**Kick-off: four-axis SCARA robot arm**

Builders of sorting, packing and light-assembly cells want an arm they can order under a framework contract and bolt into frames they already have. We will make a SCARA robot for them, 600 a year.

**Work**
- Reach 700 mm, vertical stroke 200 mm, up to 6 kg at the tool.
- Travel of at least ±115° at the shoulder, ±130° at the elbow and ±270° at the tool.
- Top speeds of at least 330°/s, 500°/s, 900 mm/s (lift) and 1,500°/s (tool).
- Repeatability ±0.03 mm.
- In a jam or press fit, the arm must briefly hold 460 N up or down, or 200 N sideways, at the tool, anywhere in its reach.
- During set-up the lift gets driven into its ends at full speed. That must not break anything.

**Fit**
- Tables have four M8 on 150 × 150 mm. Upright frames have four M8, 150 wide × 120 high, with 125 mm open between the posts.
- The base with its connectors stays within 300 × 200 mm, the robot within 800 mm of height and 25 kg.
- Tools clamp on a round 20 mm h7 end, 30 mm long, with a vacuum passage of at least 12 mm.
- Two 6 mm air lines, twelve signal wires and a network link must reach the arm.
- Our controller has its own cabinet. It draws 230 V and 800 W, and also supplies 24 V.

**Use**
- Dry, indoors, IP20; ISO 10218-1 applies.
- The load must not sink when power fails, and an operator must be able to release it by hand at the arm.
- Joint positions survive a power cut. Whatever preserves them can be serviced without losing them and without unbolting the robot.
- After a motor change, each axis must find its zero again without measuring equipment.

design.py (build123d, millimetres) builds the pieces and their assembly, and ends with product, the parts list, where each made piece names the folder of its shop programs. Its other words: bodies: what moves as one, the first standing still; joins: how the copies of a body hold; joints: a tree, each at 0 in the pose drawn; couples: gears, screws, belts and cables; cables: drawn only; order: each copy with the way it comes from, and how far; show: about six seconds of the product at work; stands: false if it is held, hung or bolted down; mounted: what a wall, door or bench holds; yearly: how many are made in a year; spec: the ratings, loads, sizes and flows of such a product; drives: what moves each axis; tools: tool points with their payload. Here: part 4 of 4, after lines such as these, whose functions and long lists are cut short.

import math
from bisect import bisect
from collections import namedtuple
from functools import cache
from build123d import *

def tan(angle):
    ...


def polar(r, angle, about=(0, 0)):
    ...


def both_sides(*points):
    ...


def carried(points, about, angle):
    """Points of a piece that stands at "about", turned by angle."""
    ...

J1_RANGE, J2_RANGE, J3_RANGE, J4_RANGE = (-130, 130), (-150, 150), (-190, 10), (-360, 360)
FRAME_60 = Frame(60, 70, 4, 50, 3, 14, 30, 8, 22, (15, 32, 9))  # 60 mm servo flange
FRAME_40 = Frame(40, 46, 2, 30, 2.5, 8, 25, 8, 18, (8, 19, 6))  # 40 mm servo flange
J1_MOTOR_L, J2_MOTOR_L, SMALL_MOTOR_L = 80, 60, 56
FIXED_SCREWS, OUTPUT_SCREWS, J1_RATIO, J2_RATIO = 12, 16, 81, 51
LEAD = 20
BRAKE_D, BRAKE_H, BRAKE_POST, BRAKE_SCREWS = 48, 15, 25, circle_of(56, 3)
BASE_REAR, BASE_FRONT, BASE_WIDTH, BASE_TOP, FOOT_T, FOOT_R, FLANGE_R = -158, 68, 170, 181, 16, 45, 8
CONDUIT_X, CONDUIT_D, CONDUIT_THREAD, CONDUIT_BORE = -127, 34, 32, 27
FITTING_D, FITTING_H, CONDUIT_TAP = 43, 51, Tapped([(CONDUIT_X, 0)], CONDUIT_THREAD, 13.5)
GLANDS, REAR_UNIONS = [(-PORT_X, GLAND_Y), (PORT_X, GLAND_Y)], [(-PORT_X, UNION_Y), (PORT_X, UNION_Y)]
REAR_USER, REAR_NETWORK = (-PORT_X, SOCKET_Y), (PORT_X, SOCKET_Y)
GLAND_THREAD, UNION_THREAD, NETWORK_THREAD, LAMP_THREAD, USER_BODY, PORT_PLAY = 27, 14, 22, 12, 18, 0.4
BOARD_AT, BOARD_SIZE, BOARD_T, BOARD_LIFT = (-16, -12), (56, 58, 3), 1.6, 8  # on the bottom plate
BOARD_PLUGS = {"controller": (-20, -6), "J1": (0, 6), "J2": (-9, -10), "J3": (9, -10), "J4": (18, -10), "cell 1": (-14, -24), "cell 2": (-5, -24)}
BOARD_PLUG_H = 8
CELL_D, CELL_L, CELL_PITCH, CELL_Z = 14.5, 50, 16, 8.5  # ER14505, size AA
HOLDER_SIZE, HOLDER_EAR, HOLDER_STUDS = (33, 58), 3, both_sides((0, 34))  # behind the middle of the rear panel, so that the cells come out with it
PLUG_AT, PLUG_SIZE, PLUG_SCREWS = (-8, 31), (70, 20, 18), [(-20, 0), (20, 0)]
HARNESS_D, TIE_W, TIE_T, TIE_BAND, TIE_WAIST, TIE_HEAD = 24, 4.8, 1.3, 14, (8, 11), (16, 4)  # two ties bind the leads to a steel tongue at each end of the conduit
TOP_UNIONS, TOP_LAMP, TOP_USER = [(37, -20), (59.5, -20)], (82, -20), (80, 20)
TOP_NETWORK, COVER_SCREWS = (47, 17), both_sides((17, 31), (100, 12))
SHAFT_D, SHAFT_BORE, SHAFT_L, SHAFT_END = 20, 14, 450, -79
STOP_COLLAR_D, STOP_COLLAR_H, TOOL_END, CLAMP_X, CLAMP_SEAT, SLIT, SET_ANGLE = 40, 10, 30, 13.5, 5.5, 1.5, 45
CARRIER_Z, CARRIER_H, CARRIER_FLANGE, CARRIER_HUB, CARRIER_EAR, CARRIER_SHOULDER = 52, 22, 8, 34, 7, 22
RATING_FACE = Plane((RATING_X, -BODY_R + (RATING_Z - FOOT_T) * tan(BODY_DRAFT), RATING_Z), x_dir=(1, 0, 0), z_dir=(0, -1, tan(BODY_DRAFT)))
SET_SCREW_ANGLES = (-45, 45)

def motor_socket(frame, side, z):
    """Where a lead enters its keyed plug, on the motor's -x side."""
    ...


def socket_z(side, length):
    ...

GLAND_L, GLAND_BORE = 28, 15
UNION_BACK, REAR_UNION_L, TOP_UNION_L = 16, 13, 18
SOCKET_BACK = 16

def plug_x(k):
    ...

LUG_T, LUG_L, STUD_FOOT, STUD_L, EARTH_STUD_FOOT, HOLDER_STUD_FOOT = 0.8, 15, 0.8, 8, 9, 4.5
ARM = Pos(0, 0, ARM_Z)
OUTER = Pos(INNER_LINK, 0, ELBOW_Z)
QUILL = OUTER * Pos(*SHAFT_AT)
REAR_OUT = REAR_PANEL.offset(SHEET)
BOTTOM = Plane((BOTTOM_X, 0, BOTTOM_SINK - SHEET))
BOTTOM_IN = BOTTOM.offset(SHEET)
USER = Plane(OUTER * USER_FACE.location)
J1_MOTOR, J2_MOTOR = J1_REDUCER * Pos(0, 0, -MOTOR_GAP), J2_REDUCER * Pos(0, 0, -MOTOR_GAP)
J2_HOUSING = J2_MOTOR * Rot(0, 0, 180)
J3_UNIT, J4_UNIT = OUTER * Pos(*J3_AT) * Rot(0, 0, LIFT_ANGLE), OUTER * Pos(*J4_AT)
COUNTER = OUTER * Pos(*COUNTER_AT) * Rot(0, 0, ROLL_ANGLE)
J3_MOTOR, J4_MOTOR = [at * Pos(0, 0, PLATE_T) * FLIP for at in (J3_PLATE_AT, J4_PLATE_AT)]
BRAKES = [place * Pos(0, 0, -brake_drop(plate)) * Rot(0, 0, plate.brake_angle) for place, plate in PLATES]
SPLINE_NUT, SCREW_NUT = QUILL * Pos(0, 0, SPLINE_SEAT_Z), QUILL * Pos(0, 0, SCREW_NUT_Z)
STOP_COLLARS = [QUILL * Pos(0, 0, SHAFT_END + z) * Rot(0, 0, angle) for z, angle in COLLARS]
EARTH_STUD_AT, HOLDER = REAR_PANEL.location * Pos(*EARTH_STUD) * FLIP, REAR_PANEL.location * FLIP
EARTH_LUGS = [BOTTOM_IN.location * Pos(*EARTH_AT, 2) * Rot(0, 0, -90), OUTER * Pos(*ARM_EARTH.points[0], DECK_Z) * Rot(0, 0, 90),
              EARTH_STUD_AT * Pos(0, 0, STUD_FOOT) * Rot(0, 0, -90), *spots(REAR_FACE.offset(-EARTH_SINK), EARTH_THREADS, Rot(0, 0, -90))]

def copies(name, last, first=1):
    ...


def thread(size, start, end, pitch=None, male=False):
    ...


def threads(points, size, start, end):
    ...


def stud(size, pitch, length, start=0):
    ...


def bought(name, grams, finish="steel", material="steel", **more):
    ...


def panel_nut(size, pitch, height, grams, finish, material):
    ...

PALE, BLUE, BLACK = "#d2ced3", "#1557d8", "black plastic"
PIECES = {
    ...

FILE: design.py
    "Rear union nut": panel_nut(UNION_THREAD, 1, 3, 2.5, "nickel", "brass"),
    "Top union nut": panel_nut(UNION_THREAD, 1, 3, 2.5, "nickel", "brass"),
    "Network socket": bought("RJ45 panel coupler M22x1.5", 12, "dark grey plastic", "PA6", threads=stud(NETWORK_THREAD, 1.5, SOCKET_BACK)),
    "Network socket nut": panel_nut(NETWORK_THREAD, 1.5, 4, 1.2, BLACK, "PA6"),
    "Rear user socket": bought("12-pole flange socket 30 V 2 A with dust cap", 18, "dark grey plastic", "PA6"),
    "Top user socket": bought("12-pole round socket M14x1, 30 V 2 A, with dust cap", 12, BLACK, "PA6", threads=stud(UNION_THREAD, 1, SOCKET_BACK)),
    "Lamp button": bought("push button 12 mm with green LED, 24 V 0.5 W", 7, "#35d01c plastic", "PC", threads=stud(LAMP_THREAD, 0.75, SOCKET_BACK)),
    "Lamp nut": panel_nut(LAMP_THREAD, 0.75, 3, 1.5, "nickel", "brass"),
    "Power connector": bought("28-pole connector block 400 V 10 A with keyed plugs", 35, "white plastic", "PA6 V0", threads=threads(PLUG_SCREWS, 3, 0, 8)),
    "Cell holder": bought("holder for two AA cells, with leaf contacts and a 2-core lead from each cell", 11, BLACK, "PA6"),
    "Encoder cell": bought("primary lithium thionyl chloride cell ER14505 3.6 V", 19, "#5a3d99 plastic"),
    "Earth stud": bought("earthing weld stud M4x8 with 9 mm foot", 1, "copper", threads=[thread(4, (0, 0, STUD_FOOT), (0, 0, STUD_L), male=True)]),
    "Holder stud": bought("weld stud ISO 13918 PT M3x8", 0.4, "copper", threads=[thread(3, (0, 0, STUD_FOOT), (0, 0, STUD_L), male=True)]),
    "Harness tie": bought("cable tie 4.8 x 120", 1, BLACK, "PA6"),
    "Earth lug": bought("ring terminal M4 for 1.5 mm2", 1, "tin", "copper"),
}

J1_MOTOR_PARTS = ["J1 motor-1", "J1 stator-1", "J1 rotor-1", "J1 encoder-1", *copies("J1 motor bearing", 2)]
J2_MOTOR_PARTS = ["J2 motor-1", "J2 stator-1", "J2 rotor-1", "J2 encoder-1", *copies("J2 motor bearing", 2)]


def wrist_motor(k):
    return [f"Wrist motor-{k}", f"Wrist stator-{k}", f"Wrist rotor-{k}", f"Wrist encoder-{k}", *copies("Wrist motor bearing", 2 * k, 2 * k - 1)]


def fixed_part(motor):
    return [name for name in motor if "rotor" not in name]


def reducer_fixed(joint):
    return [f"{joint} flexspline-1", f"{joint} crossed roller outer ring-1", f"{joint} lip seal-1"]


def reducer_output(joint):
    return [f"{joint} circular spline-1", f"{joint} crossed roller inner ring-1"]


def wave_parts(k):
    return [f"J{k} rotor-1", f"J{k} wave generator-1", f"Wave generator key-{k}", f"Wave generator washer-{k}", f"Shaft end screw-{k}", *copies("Wave generator screw", 3 * k, 3 * k - 2)]


BODIES = {
    "base": ["Base-1"],
    "J1 rotor": wave_parts(1),
    "inner arm": ["Inner arm-1", *reducer_output("J1"), *reducer_output("J2"), "J1 output O-ring-1", "J2 output O-ring-1", *copies("J1 output screw", OUTPUT_SCREWS),
                  *copies("J2 output screw", OUTPUT_SCREWS), *copies("Access cover", 2), *copies("Access cover screw", 8), *copies("End cap", 2), *copies("End cap screw", 8),
                  "Elbow stop-1", "Elbow stop core-1", *copies("Elbow stop screw", 2)],
    "outer arm": ["Chassis-1", *reducer_fixed("J2"), "J2 flange O-ring-1", "Motor O-ring-2", *copies("J2 reducer screw", FIXED_SCREWS),
                  *fixed_part(J2_MOTOR_PARTS), *copies("J2 motor screw", 4),
                  *copies("Nut bearing", 2), *copies("Nut flange screw", 6), "Nut carrier-1", *copies("Nut carrier screw", 4), *copies("Nut carrier dowel", 2), "Nose cap-1",
                  "Nose cushion-1", "Stop tube-1", *copies("Stop tube screw", 6), "Turret cushion-1",
                  *copies("Nose cap screw", 6), "Nose cap dowel-1", "Countershaft carrier-1", *copies("Carrier washer", 3), *copies("Carrier screw", 3), *copies("Bearing outer ring", 2),
                  "Carrier dowel-1", "Carrier tension screw-1", "J3 motor plate-1", "J4 motor plate-1", *copies("Plate washer", 6), *copies("Plate screw", 6),
                  *copies("Tension screw", 2), *copies("Tension nut", 3), *fixed_part(wrist_motor(1) + wrist_motor(2)), *copies("Wrist motor screw", 4), *copies("Brake post", 6),
                  "Pinion support-1", "Pinion bearing outer ring-1",
                  *copies("Brake", 2), *copies("Brake screw", 6), "J3 belt-1", "J4 output belt-1", "J4 motor belt-1", *copies("Panel leg", 2), *copies("Leg foot screw", 4),
                  *copies("Leg nut", 4), *copies("User panel screw", 4), "Earth lug-2", "Arm earth screw-1", "User panel-1", *copies("Cover nut", 4), "Conduit fitting-2",
                  "Conduit nut-1", *copies("Top air union", 2), "Top user socket-1", *copies("Top union nut", 3), "Network socket-2", "Network socket nut-2", "Lamp button-1",
                  "Lamp nut-1", "Tie bridge-1", *copies("Tie bridge nut", 4), *copies("Tie bridge screw", 4), *copies("Harness tie", 4, 3), "Cover-1", *copies("Cover sleeve", 4),
                  *copies("Cover screw", 4)],
    "J2 rotor": wave_parts(2),
    "spline nut": ["Spline nut-1", "Spline pulley-1", *copies("Spline pulley screw", 6)],
    "shaft": ["Shaft-1", *copies("Stop collar", 2), *copies("Collar screw", 2), *copies("Collar set screw", 2)],
    "screw nut": ["Screw nut-1", "Screw pulley-1", *copies("Screw pulley screw", 6)],
    "J3 rotor": ["Wrist rotor-1", "J3 motor pulley-1", *copies("Large pulley flange", 2), *copies("J3 pulley set screw", 2), "Brake disc-1"],
    "countershaft": ["Countershaft-1", *copies("Small pulley flange", 2), *copies("Bearing inner ring", 2), "Bearing spacer-1", "Countershaft key-1", "Countershaft pulley-1",
                     "Countershaft washer-1", "Countershaft screw-1"],
    "J4 rotor": ["Wrist rotor-2", "J4 motor pulley-1", *copies("Small pulley flange", 4, 3), *copies("J4 pulley set screw", 2), "Pinion bearing inner ring-1", "Brake disc-2"],
}
JOINS = [
    *[[name, "Base-1", "press"] for name in [*copies("Rating plate pin", 4), "J1 dowel-1"]],
    *[[f"J1 buffer-{k}", f"J1 stop bush-{k}", "press"] for k in (1, 2)],
    ["Elbow stop-1", "Elbow stop core-1", "overmould"],
    ["Turret cushion-1", "Stop tube-1", "press"], ["Nose cushion-1", "Nose cap-1", "press"],
    *[[name, "Tie plate-1", "press"] for name in copies("Tie plate nut", 2)],
    *[[name, "Tie bridge-1", "press"] for name in copies("Tie bridge nut", 4)],
    *[[name, "Tie plate-1", "tie"] for name in copies("Harness tie", 2)],
    *[[name, "Tie bridge-1", "tie"] for name in copies("Harness tie", 4, 3)],
    *[[name, "Rear panel-1", "weld"] for name in ["Earth stud-1", *copies("Holder stud", 2)]],
    *[[name, "Bottom plate-1", "press"] for name in [*copies("Board standoff", 4), "Earth nut-1"]],
    *[[name, "Cell holder-1", "snap"] for name in copies("Encoder cell", 2)],
    *[[f"Leg nut-{k}", f"Panel leg-{(k + 1) // 2}", "press"] for k in range(1, 5)],
    *[[name, "User panel-1", "press"] for name in copies("Cover nut", 4)],
    *[[name, "Chassis-1", "press"] for name in [*copies("Nut carrier dowel", 2), "Carrier dowel-1", "Nose cap dowel-1"]],
    *[[name, "Countershaft carrier-1", "press"] for name in copies("Bearing outer ring", 2)],
    *[[name, "Countershaft-1", "press"] for name in copies("Small pulley flange", 2) + copies("Bearing inner ring", 2)],
    *[[name, "J4 motor pulley-1", "press"] for name in [*copies("Small pulley flange", 4, 3), "Pinion bearing inner ring-1"]],
    *[[name, "J3 motor pulley-1", "press"] for name in copies("Large pulley flange", 2)],
    *[[name, "Shaft-1", "clamp"] for name in copies("Stop collar", 2)],
]
UP, DOWN = [0, 0, 1], [0, 0, -1]


def point(place, *local):
    return [round(v, 2) for v in (place * Pos(*(local or (0, 0, 0)))).position]


def way(place, *local):
    return [round(v, 4) for v in (place * Pos(*(local or (0, 0, 1)))).position - place.position]


def hinge(name, on, moves, place, **more):
    return {"name": name, "type": "hinge", "on": on, "moves": moves, "at": point(place), "axis": UP, **more}


# The ranges are the controller's. Just beyond them stand the J1 buffers, the elbow stop and the collars' two cushions.
JOINTS = [
    hinge("J1", "base", "inner arm", ARM, range=J1_RANGE),
    hinge("J2", "inner arm", "outer arm", OUTER, range=J2_RANGE),
    hinge("J4", "outer arm", "spline nut", SPLINE_NUT, range=J4_RANGE),
    {"name": "J3", "type": "slide", "on": "spline nut", "moves": "shaft", "at": point(SPLINE_NUT), "axis": UP, "range": J3_RANGE},
    hinge("J1 rotor", "base", "J1 rotor", J1_MOTOR),
    hinge("J2 rotor", "outer arm", "J2 rotor", J2_MOTOR),
    hinge("screw nut", "outer arm", "screw nut", SCREW_NUT),
    hinge("J3 rotor", "outer arm", "J3 rotor", J3_MOTOR),
    hinge("countershaft", "outer arm", "countershaft", COUNTER * Pos(0, 0, CARRIER_Z + CARRIER_H / 2)),
    hinge("J4 rotor", "outer arm", "J4 rotor", J4_MOTOR),
]
COUPLES = [
    {"follows": "J1 rotor", "drive": "J1", "ratio": J1_RATIO, "between": ["J1 wave generator-1", "J1 circular spline-1"], "unit": True},
    {"follows": "J2 rotor", "drive": "J2", "ratio": -J2_RATIO, "between": ["J2 wave generator-1", "J2 circular spline-1"], "unit": True},
    {"follows": "screw nut", "drive": "J3", "ratio": -360 / LEAD, "between": ["Screw nut-1", "Shaft-1"], "unit": True},
    {"follows": "J3 rotor", "drive": "screw nut", "between": ["J3 motor pulley-1", "Screw pulley-1"], "belt": "J3 belt-1"},
    {"follows": "countershaft", "drive": "J4", "between": ["Countershaft-1", "Spline pulley-1"], "belt": "J4 output belt-1"},
    {"follows": "J4 rotor", "drive": "countershaft", "between": ["J4 motor pulley-1", "Countershaft pulley-1"], "belt": "J4 motor belt-1"},
]
# Ratings are motor torque x ratio x efficiency: 0.7 in a strain wave, 0.9 in ball screw and belt, 0.92 in two belts. Peak is three times that, or the reducer's limit.
# The shaft can sink by turning either nut, so both have a brake of 0.6 N m. Shaft and 6 kg put 0.21 N m on each nut: 0.11 N m on J3's brake, 0.02 N m on J4's.
DRIVES = [
    {"joint": "J1", "by": ["J1 stator-1", "J1 rotor-1"], "rated": 72, "peak": 150, "speed": 330},
    {"joint": "J2", "by": ["J2 stator-1", "J2 rotor-1"], "rated": 22, "peak": 55, "speed": 600},
    {"joint": "J3", "by": ["Wrist stator-1", "Wrist rotor-1"], "rated": 180, "peak": 540, "speed": 900, "brake": True, "with": "J4"},
    {"joint": "J4", "by": ["Wrist stator-2", "Wrist rotor-2"], "rated": 3, "peak": 9, "speed": 2000, "brake": True},
]


def put(names, side=None, travel=60):
    return {"put": [names] if isinstance(names, str) else list(names), **({"from": side, "travel": travel} if side else {})}


def group(name, *steps):
    return {"group": name, "steps": list(steps)}


def looped(name):
    """An endless belt is slipped slack over its small pulley's flange, and goes in with that unit"""
    return {"put": [name], "in_place": "threaded"}


def set_screw_steps(name, place):
    return [put(f"{name}-{k + 1}", way(place, *polar(1, angle), 0), 30) for k, angle in enumerate(SET_SCREW_ANGLES)]


def wave_steps(k, side):
    """The wave generator goes in last, from the flexspline's toothed end, while the motor is turned slowly."""
    return [put(f"J{k} wave generator-1", side), put(f"Wave generator washer-{k}", side), put([f"Shaft end screw-{k}", *copies("Wave generator screw", 3 * k, 3 * k - 2)], side)]


def collar_steps(k, side):
    place = STOP_COLLARS[k - 1]
    return [put(f"Stop collar-{k}", side), put(f"Collar screw-{k}", way(place, 0, -1, 0), 30), put(f"Collar set screw-{k}", way(place, *polar(1, SET_ANGLE), 0), 30)]


def tensioner_steps(k, screw, place):
    return [group(f"tensioner {k}", put(screw), put(f"Tension nut-{k}", way(place, 1, 0, 0))), put(f"@tensioner {k}", way(place, -1, 0, 0))]

def drive_steps(k, axis, place, flanges, belt, bearing=(), support=()):
    """A small motor on its plate. The pulley goes on to its shoulder with its tapped holes over the shaft's flats, and both set screws are seated and tightened at once.
    Belt and brake follow over the stub, while the motor is turned until the square enters the disc."""
    return [group(f"{axis} drive", put(f"{axis} motor plate-1"), put(wrist_motor(k), UP), put(copies("Wrist motor screw", 2 * k, 2 * k - 1), UP, 90),
                  *tensioner_steps(k, f"Tension screw-{k}", place), put(copies("Brake post", 3 * k, 3 * k - 2), DOWN),
                  group(f"{axis} pulley", put(f"{axis} motor pulley-1"), put(flanges[0], DOWN), put(flanges[1], UP), *bearing), put(f"@{axis} pulley", DOWN),
                  *set_screw_steps(f"{axis} pulley set screw", place), looped(belt), *support,
                  put([f"Brake-{k}", f"Brake disc-{k}"], DOWN), put(copies("Brake screw", 3 * k, 3 * k - 2), DOWN)),
            put(f"@{axis} drive", UP, 100)]


def plate_screws(k):
    return [put(copies("Plate washer", 3 * k, 3 * k - 2), UP, 120), put(copies("Plate screw", 3 * k, 3 * k - 2), UP, 120)]


BACK, AHEAD, USER_UP, USER_DOWN = [-1, 0, 0], [1, 0, 0], way(USER.location), way(USER.location, 0, 0, -1)
# Screws in reducers, shaft ends, pulleys, posts and stops go in with threadlocker
# The reducers are sealed and have no vent, so J1's takes 40 g of grease and J2's 25 g, and the rest stays air
ORDER = [
    put("Base-1"), put("J1 dowel-1", UP),
    group("J1 drive", put("Motor adapter-1"), put("Motor O-ring-1", DOWN), put(J1_MOTOR_PARTS, DOWN), put(copies("J1 motor screw", 4), DOWN, 120), put("Wave generator key-1", AHEAD)),
    put("@J1 drive", UP, 160),  # gripped in the adapter's bore
    put("J1 flange O-ring-1", UP), put(reducer_fixed("J1") + reducer_output("J1"), UP), put(copies("J1 reducer screw", FIXED_SCREWS), UP), *wave_steps(1, UP),
    put("J1 output O-ring-1", UP),
    put("Inner arm-1", UP), put(copies("J1 output screw", OUTPUT_SCREWS), UP, 80), put("Access cover-1", UP), put(copies("Access cover screw", 4), UP),
    group("elbow stop", put("Elbow stop core-1"), put("Elbow stop-1", UP)), put("@elbow stop", UP), put(copies("Elbow stop screw", 2), UP),
    group("outer arm", put("Chassis-1"), put([*copies("Nut carrier dowel", 2), "Carrier dowel-1"], UP), put("Nose cap dowel-1", DOWN),
          group("J2 reducer", put(reducer_fixed("J2") + reducer_output("J2")), put("J2 flange O-ring-1", UP), put("J2 output O-ring-1", DOWN)),
          put("@J2 reducer", DOWN), put(copies("J2 reducer screw", FIXED_SCREWS), DOWN),
          group("J2 drive", put(J2_MOTOR_PARTS), put("Wave generator key-2", AHEAD)), put("Motor O-ring-2", UP), put("@J2 drive", UP, 80), put(copies("J2 motor screw", 4), UP, 100),
          *wave_steps(2, DOWN),
          # Pulleys and endless belts lie between the nuts, so the spline nut comes off the shaft: its balls are caged, and it goes back on by its match marks.
          put(["Nut bearing-1", "Spline nut-1"], UP, 110), put(copies("Nut flange screw", 6), UP, 80), put("Spline pulley-1", UP), put(copies("Spline pulley screw", 6), UP),
          # The lower bearing is pressed into the bare carrier. A tube through the empty upper seat then backs its inner ring while the shaft is pressed in.
          # The upper bearing is pressed by both rings at once, with carrier and pinion on a stepped anvil, so that no force passes through the balls.
          group("countershaft unit", put("Countershaft carrier-1"), put(["Bearing outer ring-1", "Bearing inner ring-1"], DOWN),
                group("flanged countershaft", put("Countershaft-1"), put("Small pulley flange-1", DOWN), put("Small pulley flange-2", UP)), put("@flanged countershaft", DOWN),
                put("Bearing spacer-1", UP), put(["Bearing outer ring-2", "Bearing inner ring-2"], UP), put("Countershaft key-1", way(COUNTER, 1, 0, 0)),
                *tensioner_steps(3, "Carrier tension screw-1", COUNTER), looped("J4 output belt-1")),
          put("@countershaft unit", UP), put(copies("Carrier washer", 3), UP),
          *drive_steps(1, "J3", J3_UNIT, copies("Large pulley flange", 2), "J3 belt-1"),
          put("Countershaft pulley-1", UP), put("Countershaft washer-1", UP), put("Countershaft screw-1", UP), put(copies("Carrier screw", 3), UP),
          # The screw nut never leaves the shaft.
          group("screw nut unit", put(["Shaft-1", "Screw nut-1", "Nut bearing-2"]), put("Nut carrier-1", DOWN, 180), put("Stop tube-1", UP, 300), put(copies("Stop tube screw", 6), UP, 80),
                put("Turret cushion-1", UP, 250), put("Screw pulley-1", DOWN, 160), put(copies("Screw pulley screw", 6), DOWN)),
          put("@screw nut unit", UP, 200), put(copies("Nut carrier screw", 4), UP), *plate_screws(1),
          # The outboard bearing is pressed on by its inner ring. J4's pinion goes on the shaft with retaining compound, so that it can't rock, and the bearing centres the loose support.
          # The unit then lies tab down with 2 kg hung on the support, which takes up the bearing's play. The brake's screws are tightened by turns while the motor runs slowly,
          # brake released, so that the support settles on the motor's own axis.
          *drive_steps(2, "J4", J4_UNIT, copies("Small pulley flange", 4, 3), "J4 motor belt-1",
                       [put(["Pinion bearing outer ring-1", "Pinion bearing inner ring-1"], DOWN)], [put("Pinion support-1", DOWN)]), *plate_screws(2),
          put("Nose cap-1", DOWN, 100), put(copies("Nose cap screw", 6), DOWN, 100), put("Nose cushion-1", DOWN, 80), *collar_steps(1, DOWN)),
    put("@outer arm", UP), put(copies("J2 output screw", OUTPUT_SCREWS), DOWN, 80), put("Access cover-2", DOWN), put(copies("Access cover screw", 8, 5), DOWN),
    put("End cap-1", BACK), put(copies("End cap screw", 4), BACK), put("End cap-2", AHEAD), put(copies("End cap screw", 8, 5), AHEAD),
    put("Earth lug-2", UP, 100), put("Arm earth screw-1", UP, 100),
    group("left leg", put("Panel leg-1"), put(copies("Leg nut", 2), [0, -1, 0])), put("@left leg", UP, 100),
    group("right leg", put("Panel leg-2"), put(copies("Leg nut", 4, 3), [0, 1, 0])), put("@right leg", UP, 100), put(copies("Leg foot screw", 4), UP, 150),
    group("tie bridge", put("Tie bridge-1"), put(copies("Tie bridge nut", 2), [0, -1, 0], 20), put(copies("Tie bridge nut", 4, 3), [0, 1, 0], 20)), put("@tie bridge", BACK),
    put(copies("Tie bridge screw", 2), [0, 1, 0]), put(copies("Tie bridge screw", 4, 3), [0, -1, 0]),
    group("user panel", put("User panel-1"), put(copies("Cover nut", 4), USER_DOWN),
          put(["Conduit fitting-2", *copies("Top air union", 2), "Top user socket-1", "Network socket-2", "Lamp button-1"], USER_UP),
          put(["Conduit nut-1", *copies("Top union nut", 3), "Network socket nut-2", "Lamp nut-1"], USER_DOWN)),
    put("@user panel", UP), put(copies("User panel screw", 2), [0, 1, 0]), put(copies("User panel screw", 4, 3), [0, -1, 0]),
    put("Conduit fitting-1", UP), put(copies("J1 stop bush", 2), UP), put(copies("J1 stop screw", 2), UP), put(copies("J1 buffer", 2), UP),
    group("tie plate", put("Tie plate-1"), put(copies("Tie plate nut", 2), AHEAD)), {"put": ["@tie plate"], "path": [[0, 0, -30], [-60, 0, 0]]}, put(copies("Tie plate screw", 2), BACK),
    group("bottom plate", put("Bottom plate-1"), put(copies("Board standoff", 4), DOWN), put("Earth nut-1", UP), put("Battery board-1", UP), put(copies("Board screw", 4), UP),
          put("Power connector-1", UP), put(copies("Holder screw", 2), DOWN), put("Earth lug-1", UP), put("Bottom plate earth screw-1", UP)),
    put("@bottom plate", DOWN), put(copies("Bottom plate screw", 6), DOWN),
    {"put": copies("Harness tie", 4), "in_place": "tied"},
    put(copies("Earth lug", 5, 4), BACK), put(copies("Base earth screw", 2), BACK),
    group("rear panel", put("Rear panel-1"), put(["Earth stud-1", *copies("Holder stud", 2)], AHEAD), put("Earth lug-3", AHEAD), put("Earth stud nut-1", AHEAD),
          put([*copies("Cable gland", 2), *copies("Rear air union", 2), "Network socket-1", "Rear user socket-1"], BACK),
          put([*copies("Gland nut", 2), *copies("Rear union nut", 2), "Network socket nut-1"], AHEAD), put(copies("User socket screw", 4), BACK),
          put(copies("User socket nut", 4), AHEAD), put("Cell holder-1", AHEAD), put(copies("Holder nut", 2), AHEAD), put(copies("Encoder cell", 2), AHEAD)),
    put("@rear panel", BACK), put(copies("Rear panel screw", 6), BACK),
    put("Rating plate-1", way(RATING_FACE.location)), put(copies("Rating plate pin", 4), way(RATING_FACE.location)),
    # The cover is threaded on the conduit before the harness is plugged in, and hangs there for service
    put("Cover-1", UP, 330), put(copies("Cover sleeve", 4), USER_UP, 80), put(copies("Cover screw", 4), USER_UP, 80), *collar_steps(2, UP),
]


# ================================================================ the conduit, and the leads inside the robot
def through(body, d, corners):
    """Points and directions of a lead that runs round corners, bent to 3.6 diameters."""
    points = [Vector(*c) for c in corners]
    ways = [(b - a).normalized() for a, b in zip(points, points[1:])]
    marks = [(points[0], ways[0])]
    for corner, before, after in zip(points[1:], ways, ways[1:]):
        reach = 3.6 * d * tan(before.get_angle(after) / 2)
        marks += [(corner - before * reach, before), (corner + after * reach, after)]
    return [[body, [round(v, 2) for v in p], [round(v, 4) for v in w]] for p, w in [*marks, (points[-1], ways[-1])]]


def base_lead(d, finish, *corners):
    return {"d": d, "finish": finish, "through": through("base", d, corners)}


CONDUIT = [["base", [CONDUIT_X, 0, BASE_TOP + 22], UP], ["base", [CONDUIT_X, 0, 340], UP], ["inner arm", [-18, 0, 613], [0.76, 0, 0.65]], ["inner arm", [182, 0, 690], AHEAD],
           ["inner arm", [367, 0, 613], [0.66, 0, -0.75]], ["outer arm", point(USER.location, 0, 0, FITTING_H + 10), USER_DOWN], ["outer arm", point(USER.location, 0, 0, 22), USER_DOWN]]
OUTER_LEADS = (6, 6, 6, 4, 3, 6, 5, 5, 5, 5)  # packed round the two air tubes and the brakes' leads
LANES = [polar((HARNESS_D - d) / 2, 360 * (sum(OUTER_LEADS[:k]) + d / 2) / sum(OUTER_LEADS)) for k, d in enumerate(OUTER_LEADS)] + both_sides((0, 3)) + [(4, 0), (-4, 0)]


def harness(d, finish, lane, in_base, rise, drop, in_arm):
    """A lead through the conduit: it turns up to its lane at the height "rise", and leaves it "drop" under the user panel."""
    a, b = LANES[lane]
    lower = [*in_base, (CONDUIT_X + a, b, rise), (CONDUIT_X + a, b, BASE_TOP)]
    upper = [point(USER.location, -a, b, 0), point(USER.location, -a, b, -drop), *in_arm]
    arch = [[body, [round(x + a * dz, 2), b, round(z - a * dx, 2)], [dx, 0, dz]] for body, (x, _, z), (dx, _, dz) in CONDUIT[1:-1]]
    return {"d": d, "finish": finish, "through": through("base", d, lower) + arch + through("outer arm", d, upper)}


def arm(*corners):
    return [point(OUTER, *corner) for corner in corners]


def to_motor(place, frame, length, side, run):
    """The last stretch into a motor's power plug (side 1) or encoder plug (side -1)."""
    x, y, z = motor_socket(frame, side, socket_z(side, length))
    return [point(place, x - run, y, z), point(place, x, y, z)]


def to_top(at, drop, back=SOCKET_BACK):
    return [point(USER.location, *at, -drop), point(USER.location, *at, -back)]


def from_rear(at, run, start=SOCKET_BACK):
    return [point(REAR_OUT.location, *at, -start), point(REAR_OUT.location, *at, -start - run)]


def from_inlet(x, y, run):
    return [point(BOTTOM_IN.location, PLUG_AT[0] + x, PLUG_AT[1] + y, PLUG_SIZE[2] + up) for up in (0, run)]


def from_connector(k, run, aside=0):
    return from_inlet(plug_x(k), aside, run)


def from_board(name, run):
    (x, y), = carried([BOARD_PLUGS[name]], BOARD_AT, 0)
    z = BOARD_LIFT + BOARD_T + BOARD_PLUG_H
    return [point(BOTTOM.location, x, y, z), point(BOTTOM.location, x, y, z + run)]


def from_holder(side, run):
    return [point(HOLDER, side * CELL_PITCH / 2, HOLDER_SIZE[1] / 2 + along, CELL_Z) for along in (0, run)]


def to_brake(place, angle):
    return [point(place, *polar(BRAKE_D / 2 + run, angle), 9) for run in (16, 0)]


def to_lug(k, run):
    return [point(EARTH_LUGS[k], LUG_L + run, 0, 2.2), point(EARTH_LUGS[k], LUG_L, 0, 2.2)]


# Supply rails, all from the controller, which has its own cabinet with a 10 A breaker, the rails' fuses, four servo drivers, contactor and stop button:
#   motor phases, 3 x 230 V from each driver: J1 2.8 A (8.4 A peak), J2 1.6 A (4.8 A), J3 and J4 1.1 A (3.3 A); the stop button opens the contactor that feeds the drivers
#   24 V, 1 A: the J3 and J4 brakes (0.25 A each, from their drivers' brake outputs; both close without current, so the stop button drops them) and the lamp (0.02 A)
#   5 V, 0.6 A: the four encoders, 0.12 A each, by way of the battery board
#   3.6 V, 0.4 mA: the encoders' turn counters, from two cells behind the rear panel, which plug into the battery board, each behind a diode and 100 ohms
# Power cable, left gland to the power connector (10 A a pole). Its earth core has a screw of its own in the base; a second screw feeds the connector's earth pole.
# From the connector's plugs: J1, J2, J3 and J4 motor, 4 x 0.75 mm2 each;  each brake, 2 x 0.34 mm2;  lamp and brake release button (a controller input), 4 x 0.25 mm2;
#   earth leads of 1.5 mm2 to bottom plate, rear panel and chassis
# Encoder cable, right gland to the battery board. From the board's plugs: J1, J2, J3 and J4 encoder, 3 shielded pairs each, to the drivers' RS-485 inputs.
#   Each shield has a pin of its own; the board joins them all, and earths them through its four standoffs in the bottom plate.
# For the user's tool, from rear panel to user panel: 12 x 0.14 mm2, a network cable and two 6 mm air tubes.
# Every lead to the rear panel lies in a service loop: the panel comes out 150 mm with the cells on it, glands tight and plugs in, and a hand then reaches the plugs.
POWER, SIGNAL, EARTH, AIR = "orange plastic", "green plastic", "yellow plastic", "blue plastic"
CABLES = [
    {"d": CONDUIT_D, "finish": BLACK, "through": CONDUIT},
    *[base_lead(GLAND_BORE - 1, BLACK, *from_rear(at, GLAND_L + 10, -GLAND_L)) for at in GLANDS],
    base_lead(8, POWER, *from_rear(GLANDS[0], 22, 10), (-97, 42, 136), (-38, 47, 112), *from_inlet(-28, 0, 9)[::-1]),
    base_lead(3, EARTH, *from_rear((GLANDS[0][0], GLANDS[0][1] + 5), 5, 10), (-119, 38, 67), (-50, 57, 91), (-65, 54, 136), (-128, 19, 129), *to_lug(3, 14)),
    base_lead(3, EARTH, *to_lug(4, 5)[::-1], (-127, -15, 109), (-85, -25, 62), (-70, 18, 44), *from_inlet(-21, 5, 6)[::-1]),
    base_lead(3, EARTH, *from_connector(6, 12, -4.5), (-9, 2, 35), *to_lug(0, 13)),
    base_lead(3, EARTH, *from_connector(6, 2, 4.5), (-14, 46, 138), (-78, 55, 91), (-93, 50, 57), (-105, 25, 38), *to_lug(2, 19)),
    base_lead(7, SIGNAL, *from_rear(GLANDS[1], 23, 10), (-114, -51, 124), (-58, -50, 137), *from_board("controller", 6)[::-1]),
    base_lead(2, "red plastic", *from_holder(-1, 2), (-144, 3, 26), (-126, -16, 51), (-89, -47, 112), (-73, -59, 134), *from_board("cell 1", 2)[::-1]),
    base_lead(2, "red plastic", *from_holder(1, 20), (-135, -17, 53), (-112, -27, 83), (-68, -46, 141), (-58, -47, 129), *from_board("cell 2", 2)[::-1]),
    base_lead(6, POWER, *from_connector(0, 20), *to_motor(J1_MOTOR, FRAME_60, J1_MOTOR_L, 1, 25)),
    base_lead(5, SIGNAL, from_board("J1", 0)[0], *to_motor(J1_MOTOR, FRAME_60, J1_MOTOR_L, -1, 20)),
    harness(6, POWER, 1, from_connector(1, 62), 104, 53, [*arm((66, 9, 136)), *to_motor(J2_HOUSING, FRAME_60, J2_MOTOR_L, 1, 25)]),
    harness(6, POWER, 2, from_connector(2, 68), 111, 53, to_motor(J3_MOTOR, FRAME_40, SMALL_MOTOR_L, 1, 30)),
    harness(6, POWER, 0, from_connector(3, 74), 117, 53, to_motor(J4_MOTOR, FRAME_40, SMALL_MOTOR_L, 1, 22)),
    harness(4, BLACK, 13, [*from_connector(4, 80, 3), (-80, 20, 115)], 118, 56, [*arm((80, 24, 128), (90, 30, 35)), *to_brake(BRAKES[0], 175)]),
    harness(4, BLACK, 12, [*from_connector(4, 86, -3), (-80, 14, 120)], 123, 56, [*arm((62, 20, 130), (66, 12, 65)), *to_brake(BRAKES[1], 145)]),
    harness(4, BLACK, 3, [*from_connector(5, 88), (-80, 25, 122)], 125, 46, [*arm((45, -2, 144)), *to_top(TOP_LAMP, 31)]),
    harness(3, EARTH, 4, [*from_connector(6, 96), (-80, 32, 128)], 110, 54, [*arm((-30, 27, 128)), *to_lug(1, 12)]),
    harness(5, SIGNAL, 7, from_board("J2", 50), 96, 49, [*arm((60, -9, 151)), *to_motor(J2_HOUSING, FRAME_60, J2_MOTOR_L, -1, 19)]),
    harness(5, SIGNAL, 9, from_board("J3", 55), 104, 49, to_motor(J3_MOTOR, FRAME_40, SMALL_MOTOR_L, -1, 20)),
    harness(5, SIGNAL, 8, from_board("J4", 60), 112, 49, to_motor(J4_MOTOR, FRAME_40, SMALL_MOTOR_L, -1, 20)),
    harness(6, "grey plastic", 5, [*from_rear(REAR_USER, 56), (-85, 18, 88)], 84, 53, to_top(TOP_USER, 48)),
    harness(5, "grey plastic", 6, [*from_rear(REAR_NETWORK, 56), (-85, -12, 80)], 76, 49, to_top(TOP_NETWORK, 49)),
    harness(6, AIR, 10, [*from_rear(REAR_UNIONS[0], 58, UNION_BACK), (-80, 14, 54)], 58, 53, to_top(TOP_UNIONS[0], 53, UNION_BACK)),
    harness(6, AIR, 11, [*from_rear(REAR_UNIONS[1], 58, UNION_BACK), (-80, -14, 54)], 58, 53, to_top(TOP_UNIONS[1], 53, UNION_BACK)),
]

product = {
    "name": "SCARA robot", "yearly": 600, "pieces": PIECES, "bodies": BODIES, "joins": JOINS, "joints": JOINTS, "couples": COUPLES, "drives": DRIVES,
    "tools": [{"on": "Shaft-1", "at": point(QUILL, 0, 0, SHAFT_END), "payload_kg": 6}],
    "cables": CABLES, "order": ORDER, "stands": False, "mounted": ["Base-1"],
    "show": [{"move": {"J1": -50, "J2": 95, "J4": -45}, "seconds": 1}, {"move": {"J3": -150}, "seconds": 0.6}, {"move": {"J3": 0}, "seconds": 0.6},
             {"move": {"J1": 55, "J2": -80, "J4": 205}, "seconds": 1.5}, {"move": {"J3": -150}, "seconds": 0.6}, {"move": {"J3": 0}, "seconds": 0.6},
             {"move": {"J1": 0, "J2": 0, "J4": 0}, "seconds": 1.1}],
    "spec": {"grams": 21000, "volts": 230, "watts": 800, "ip": 20, "mates": [["Base-1", "holes 150"]],
             "loads": [{"on": "Shaft-1", "newtons": newtons, "way": push, "at": point(QUILL, 0, 0, SHAFT_END)} for newtons, push in ((460, UP), (460, DOWN), (200, [0, 1, 0]))]},
}
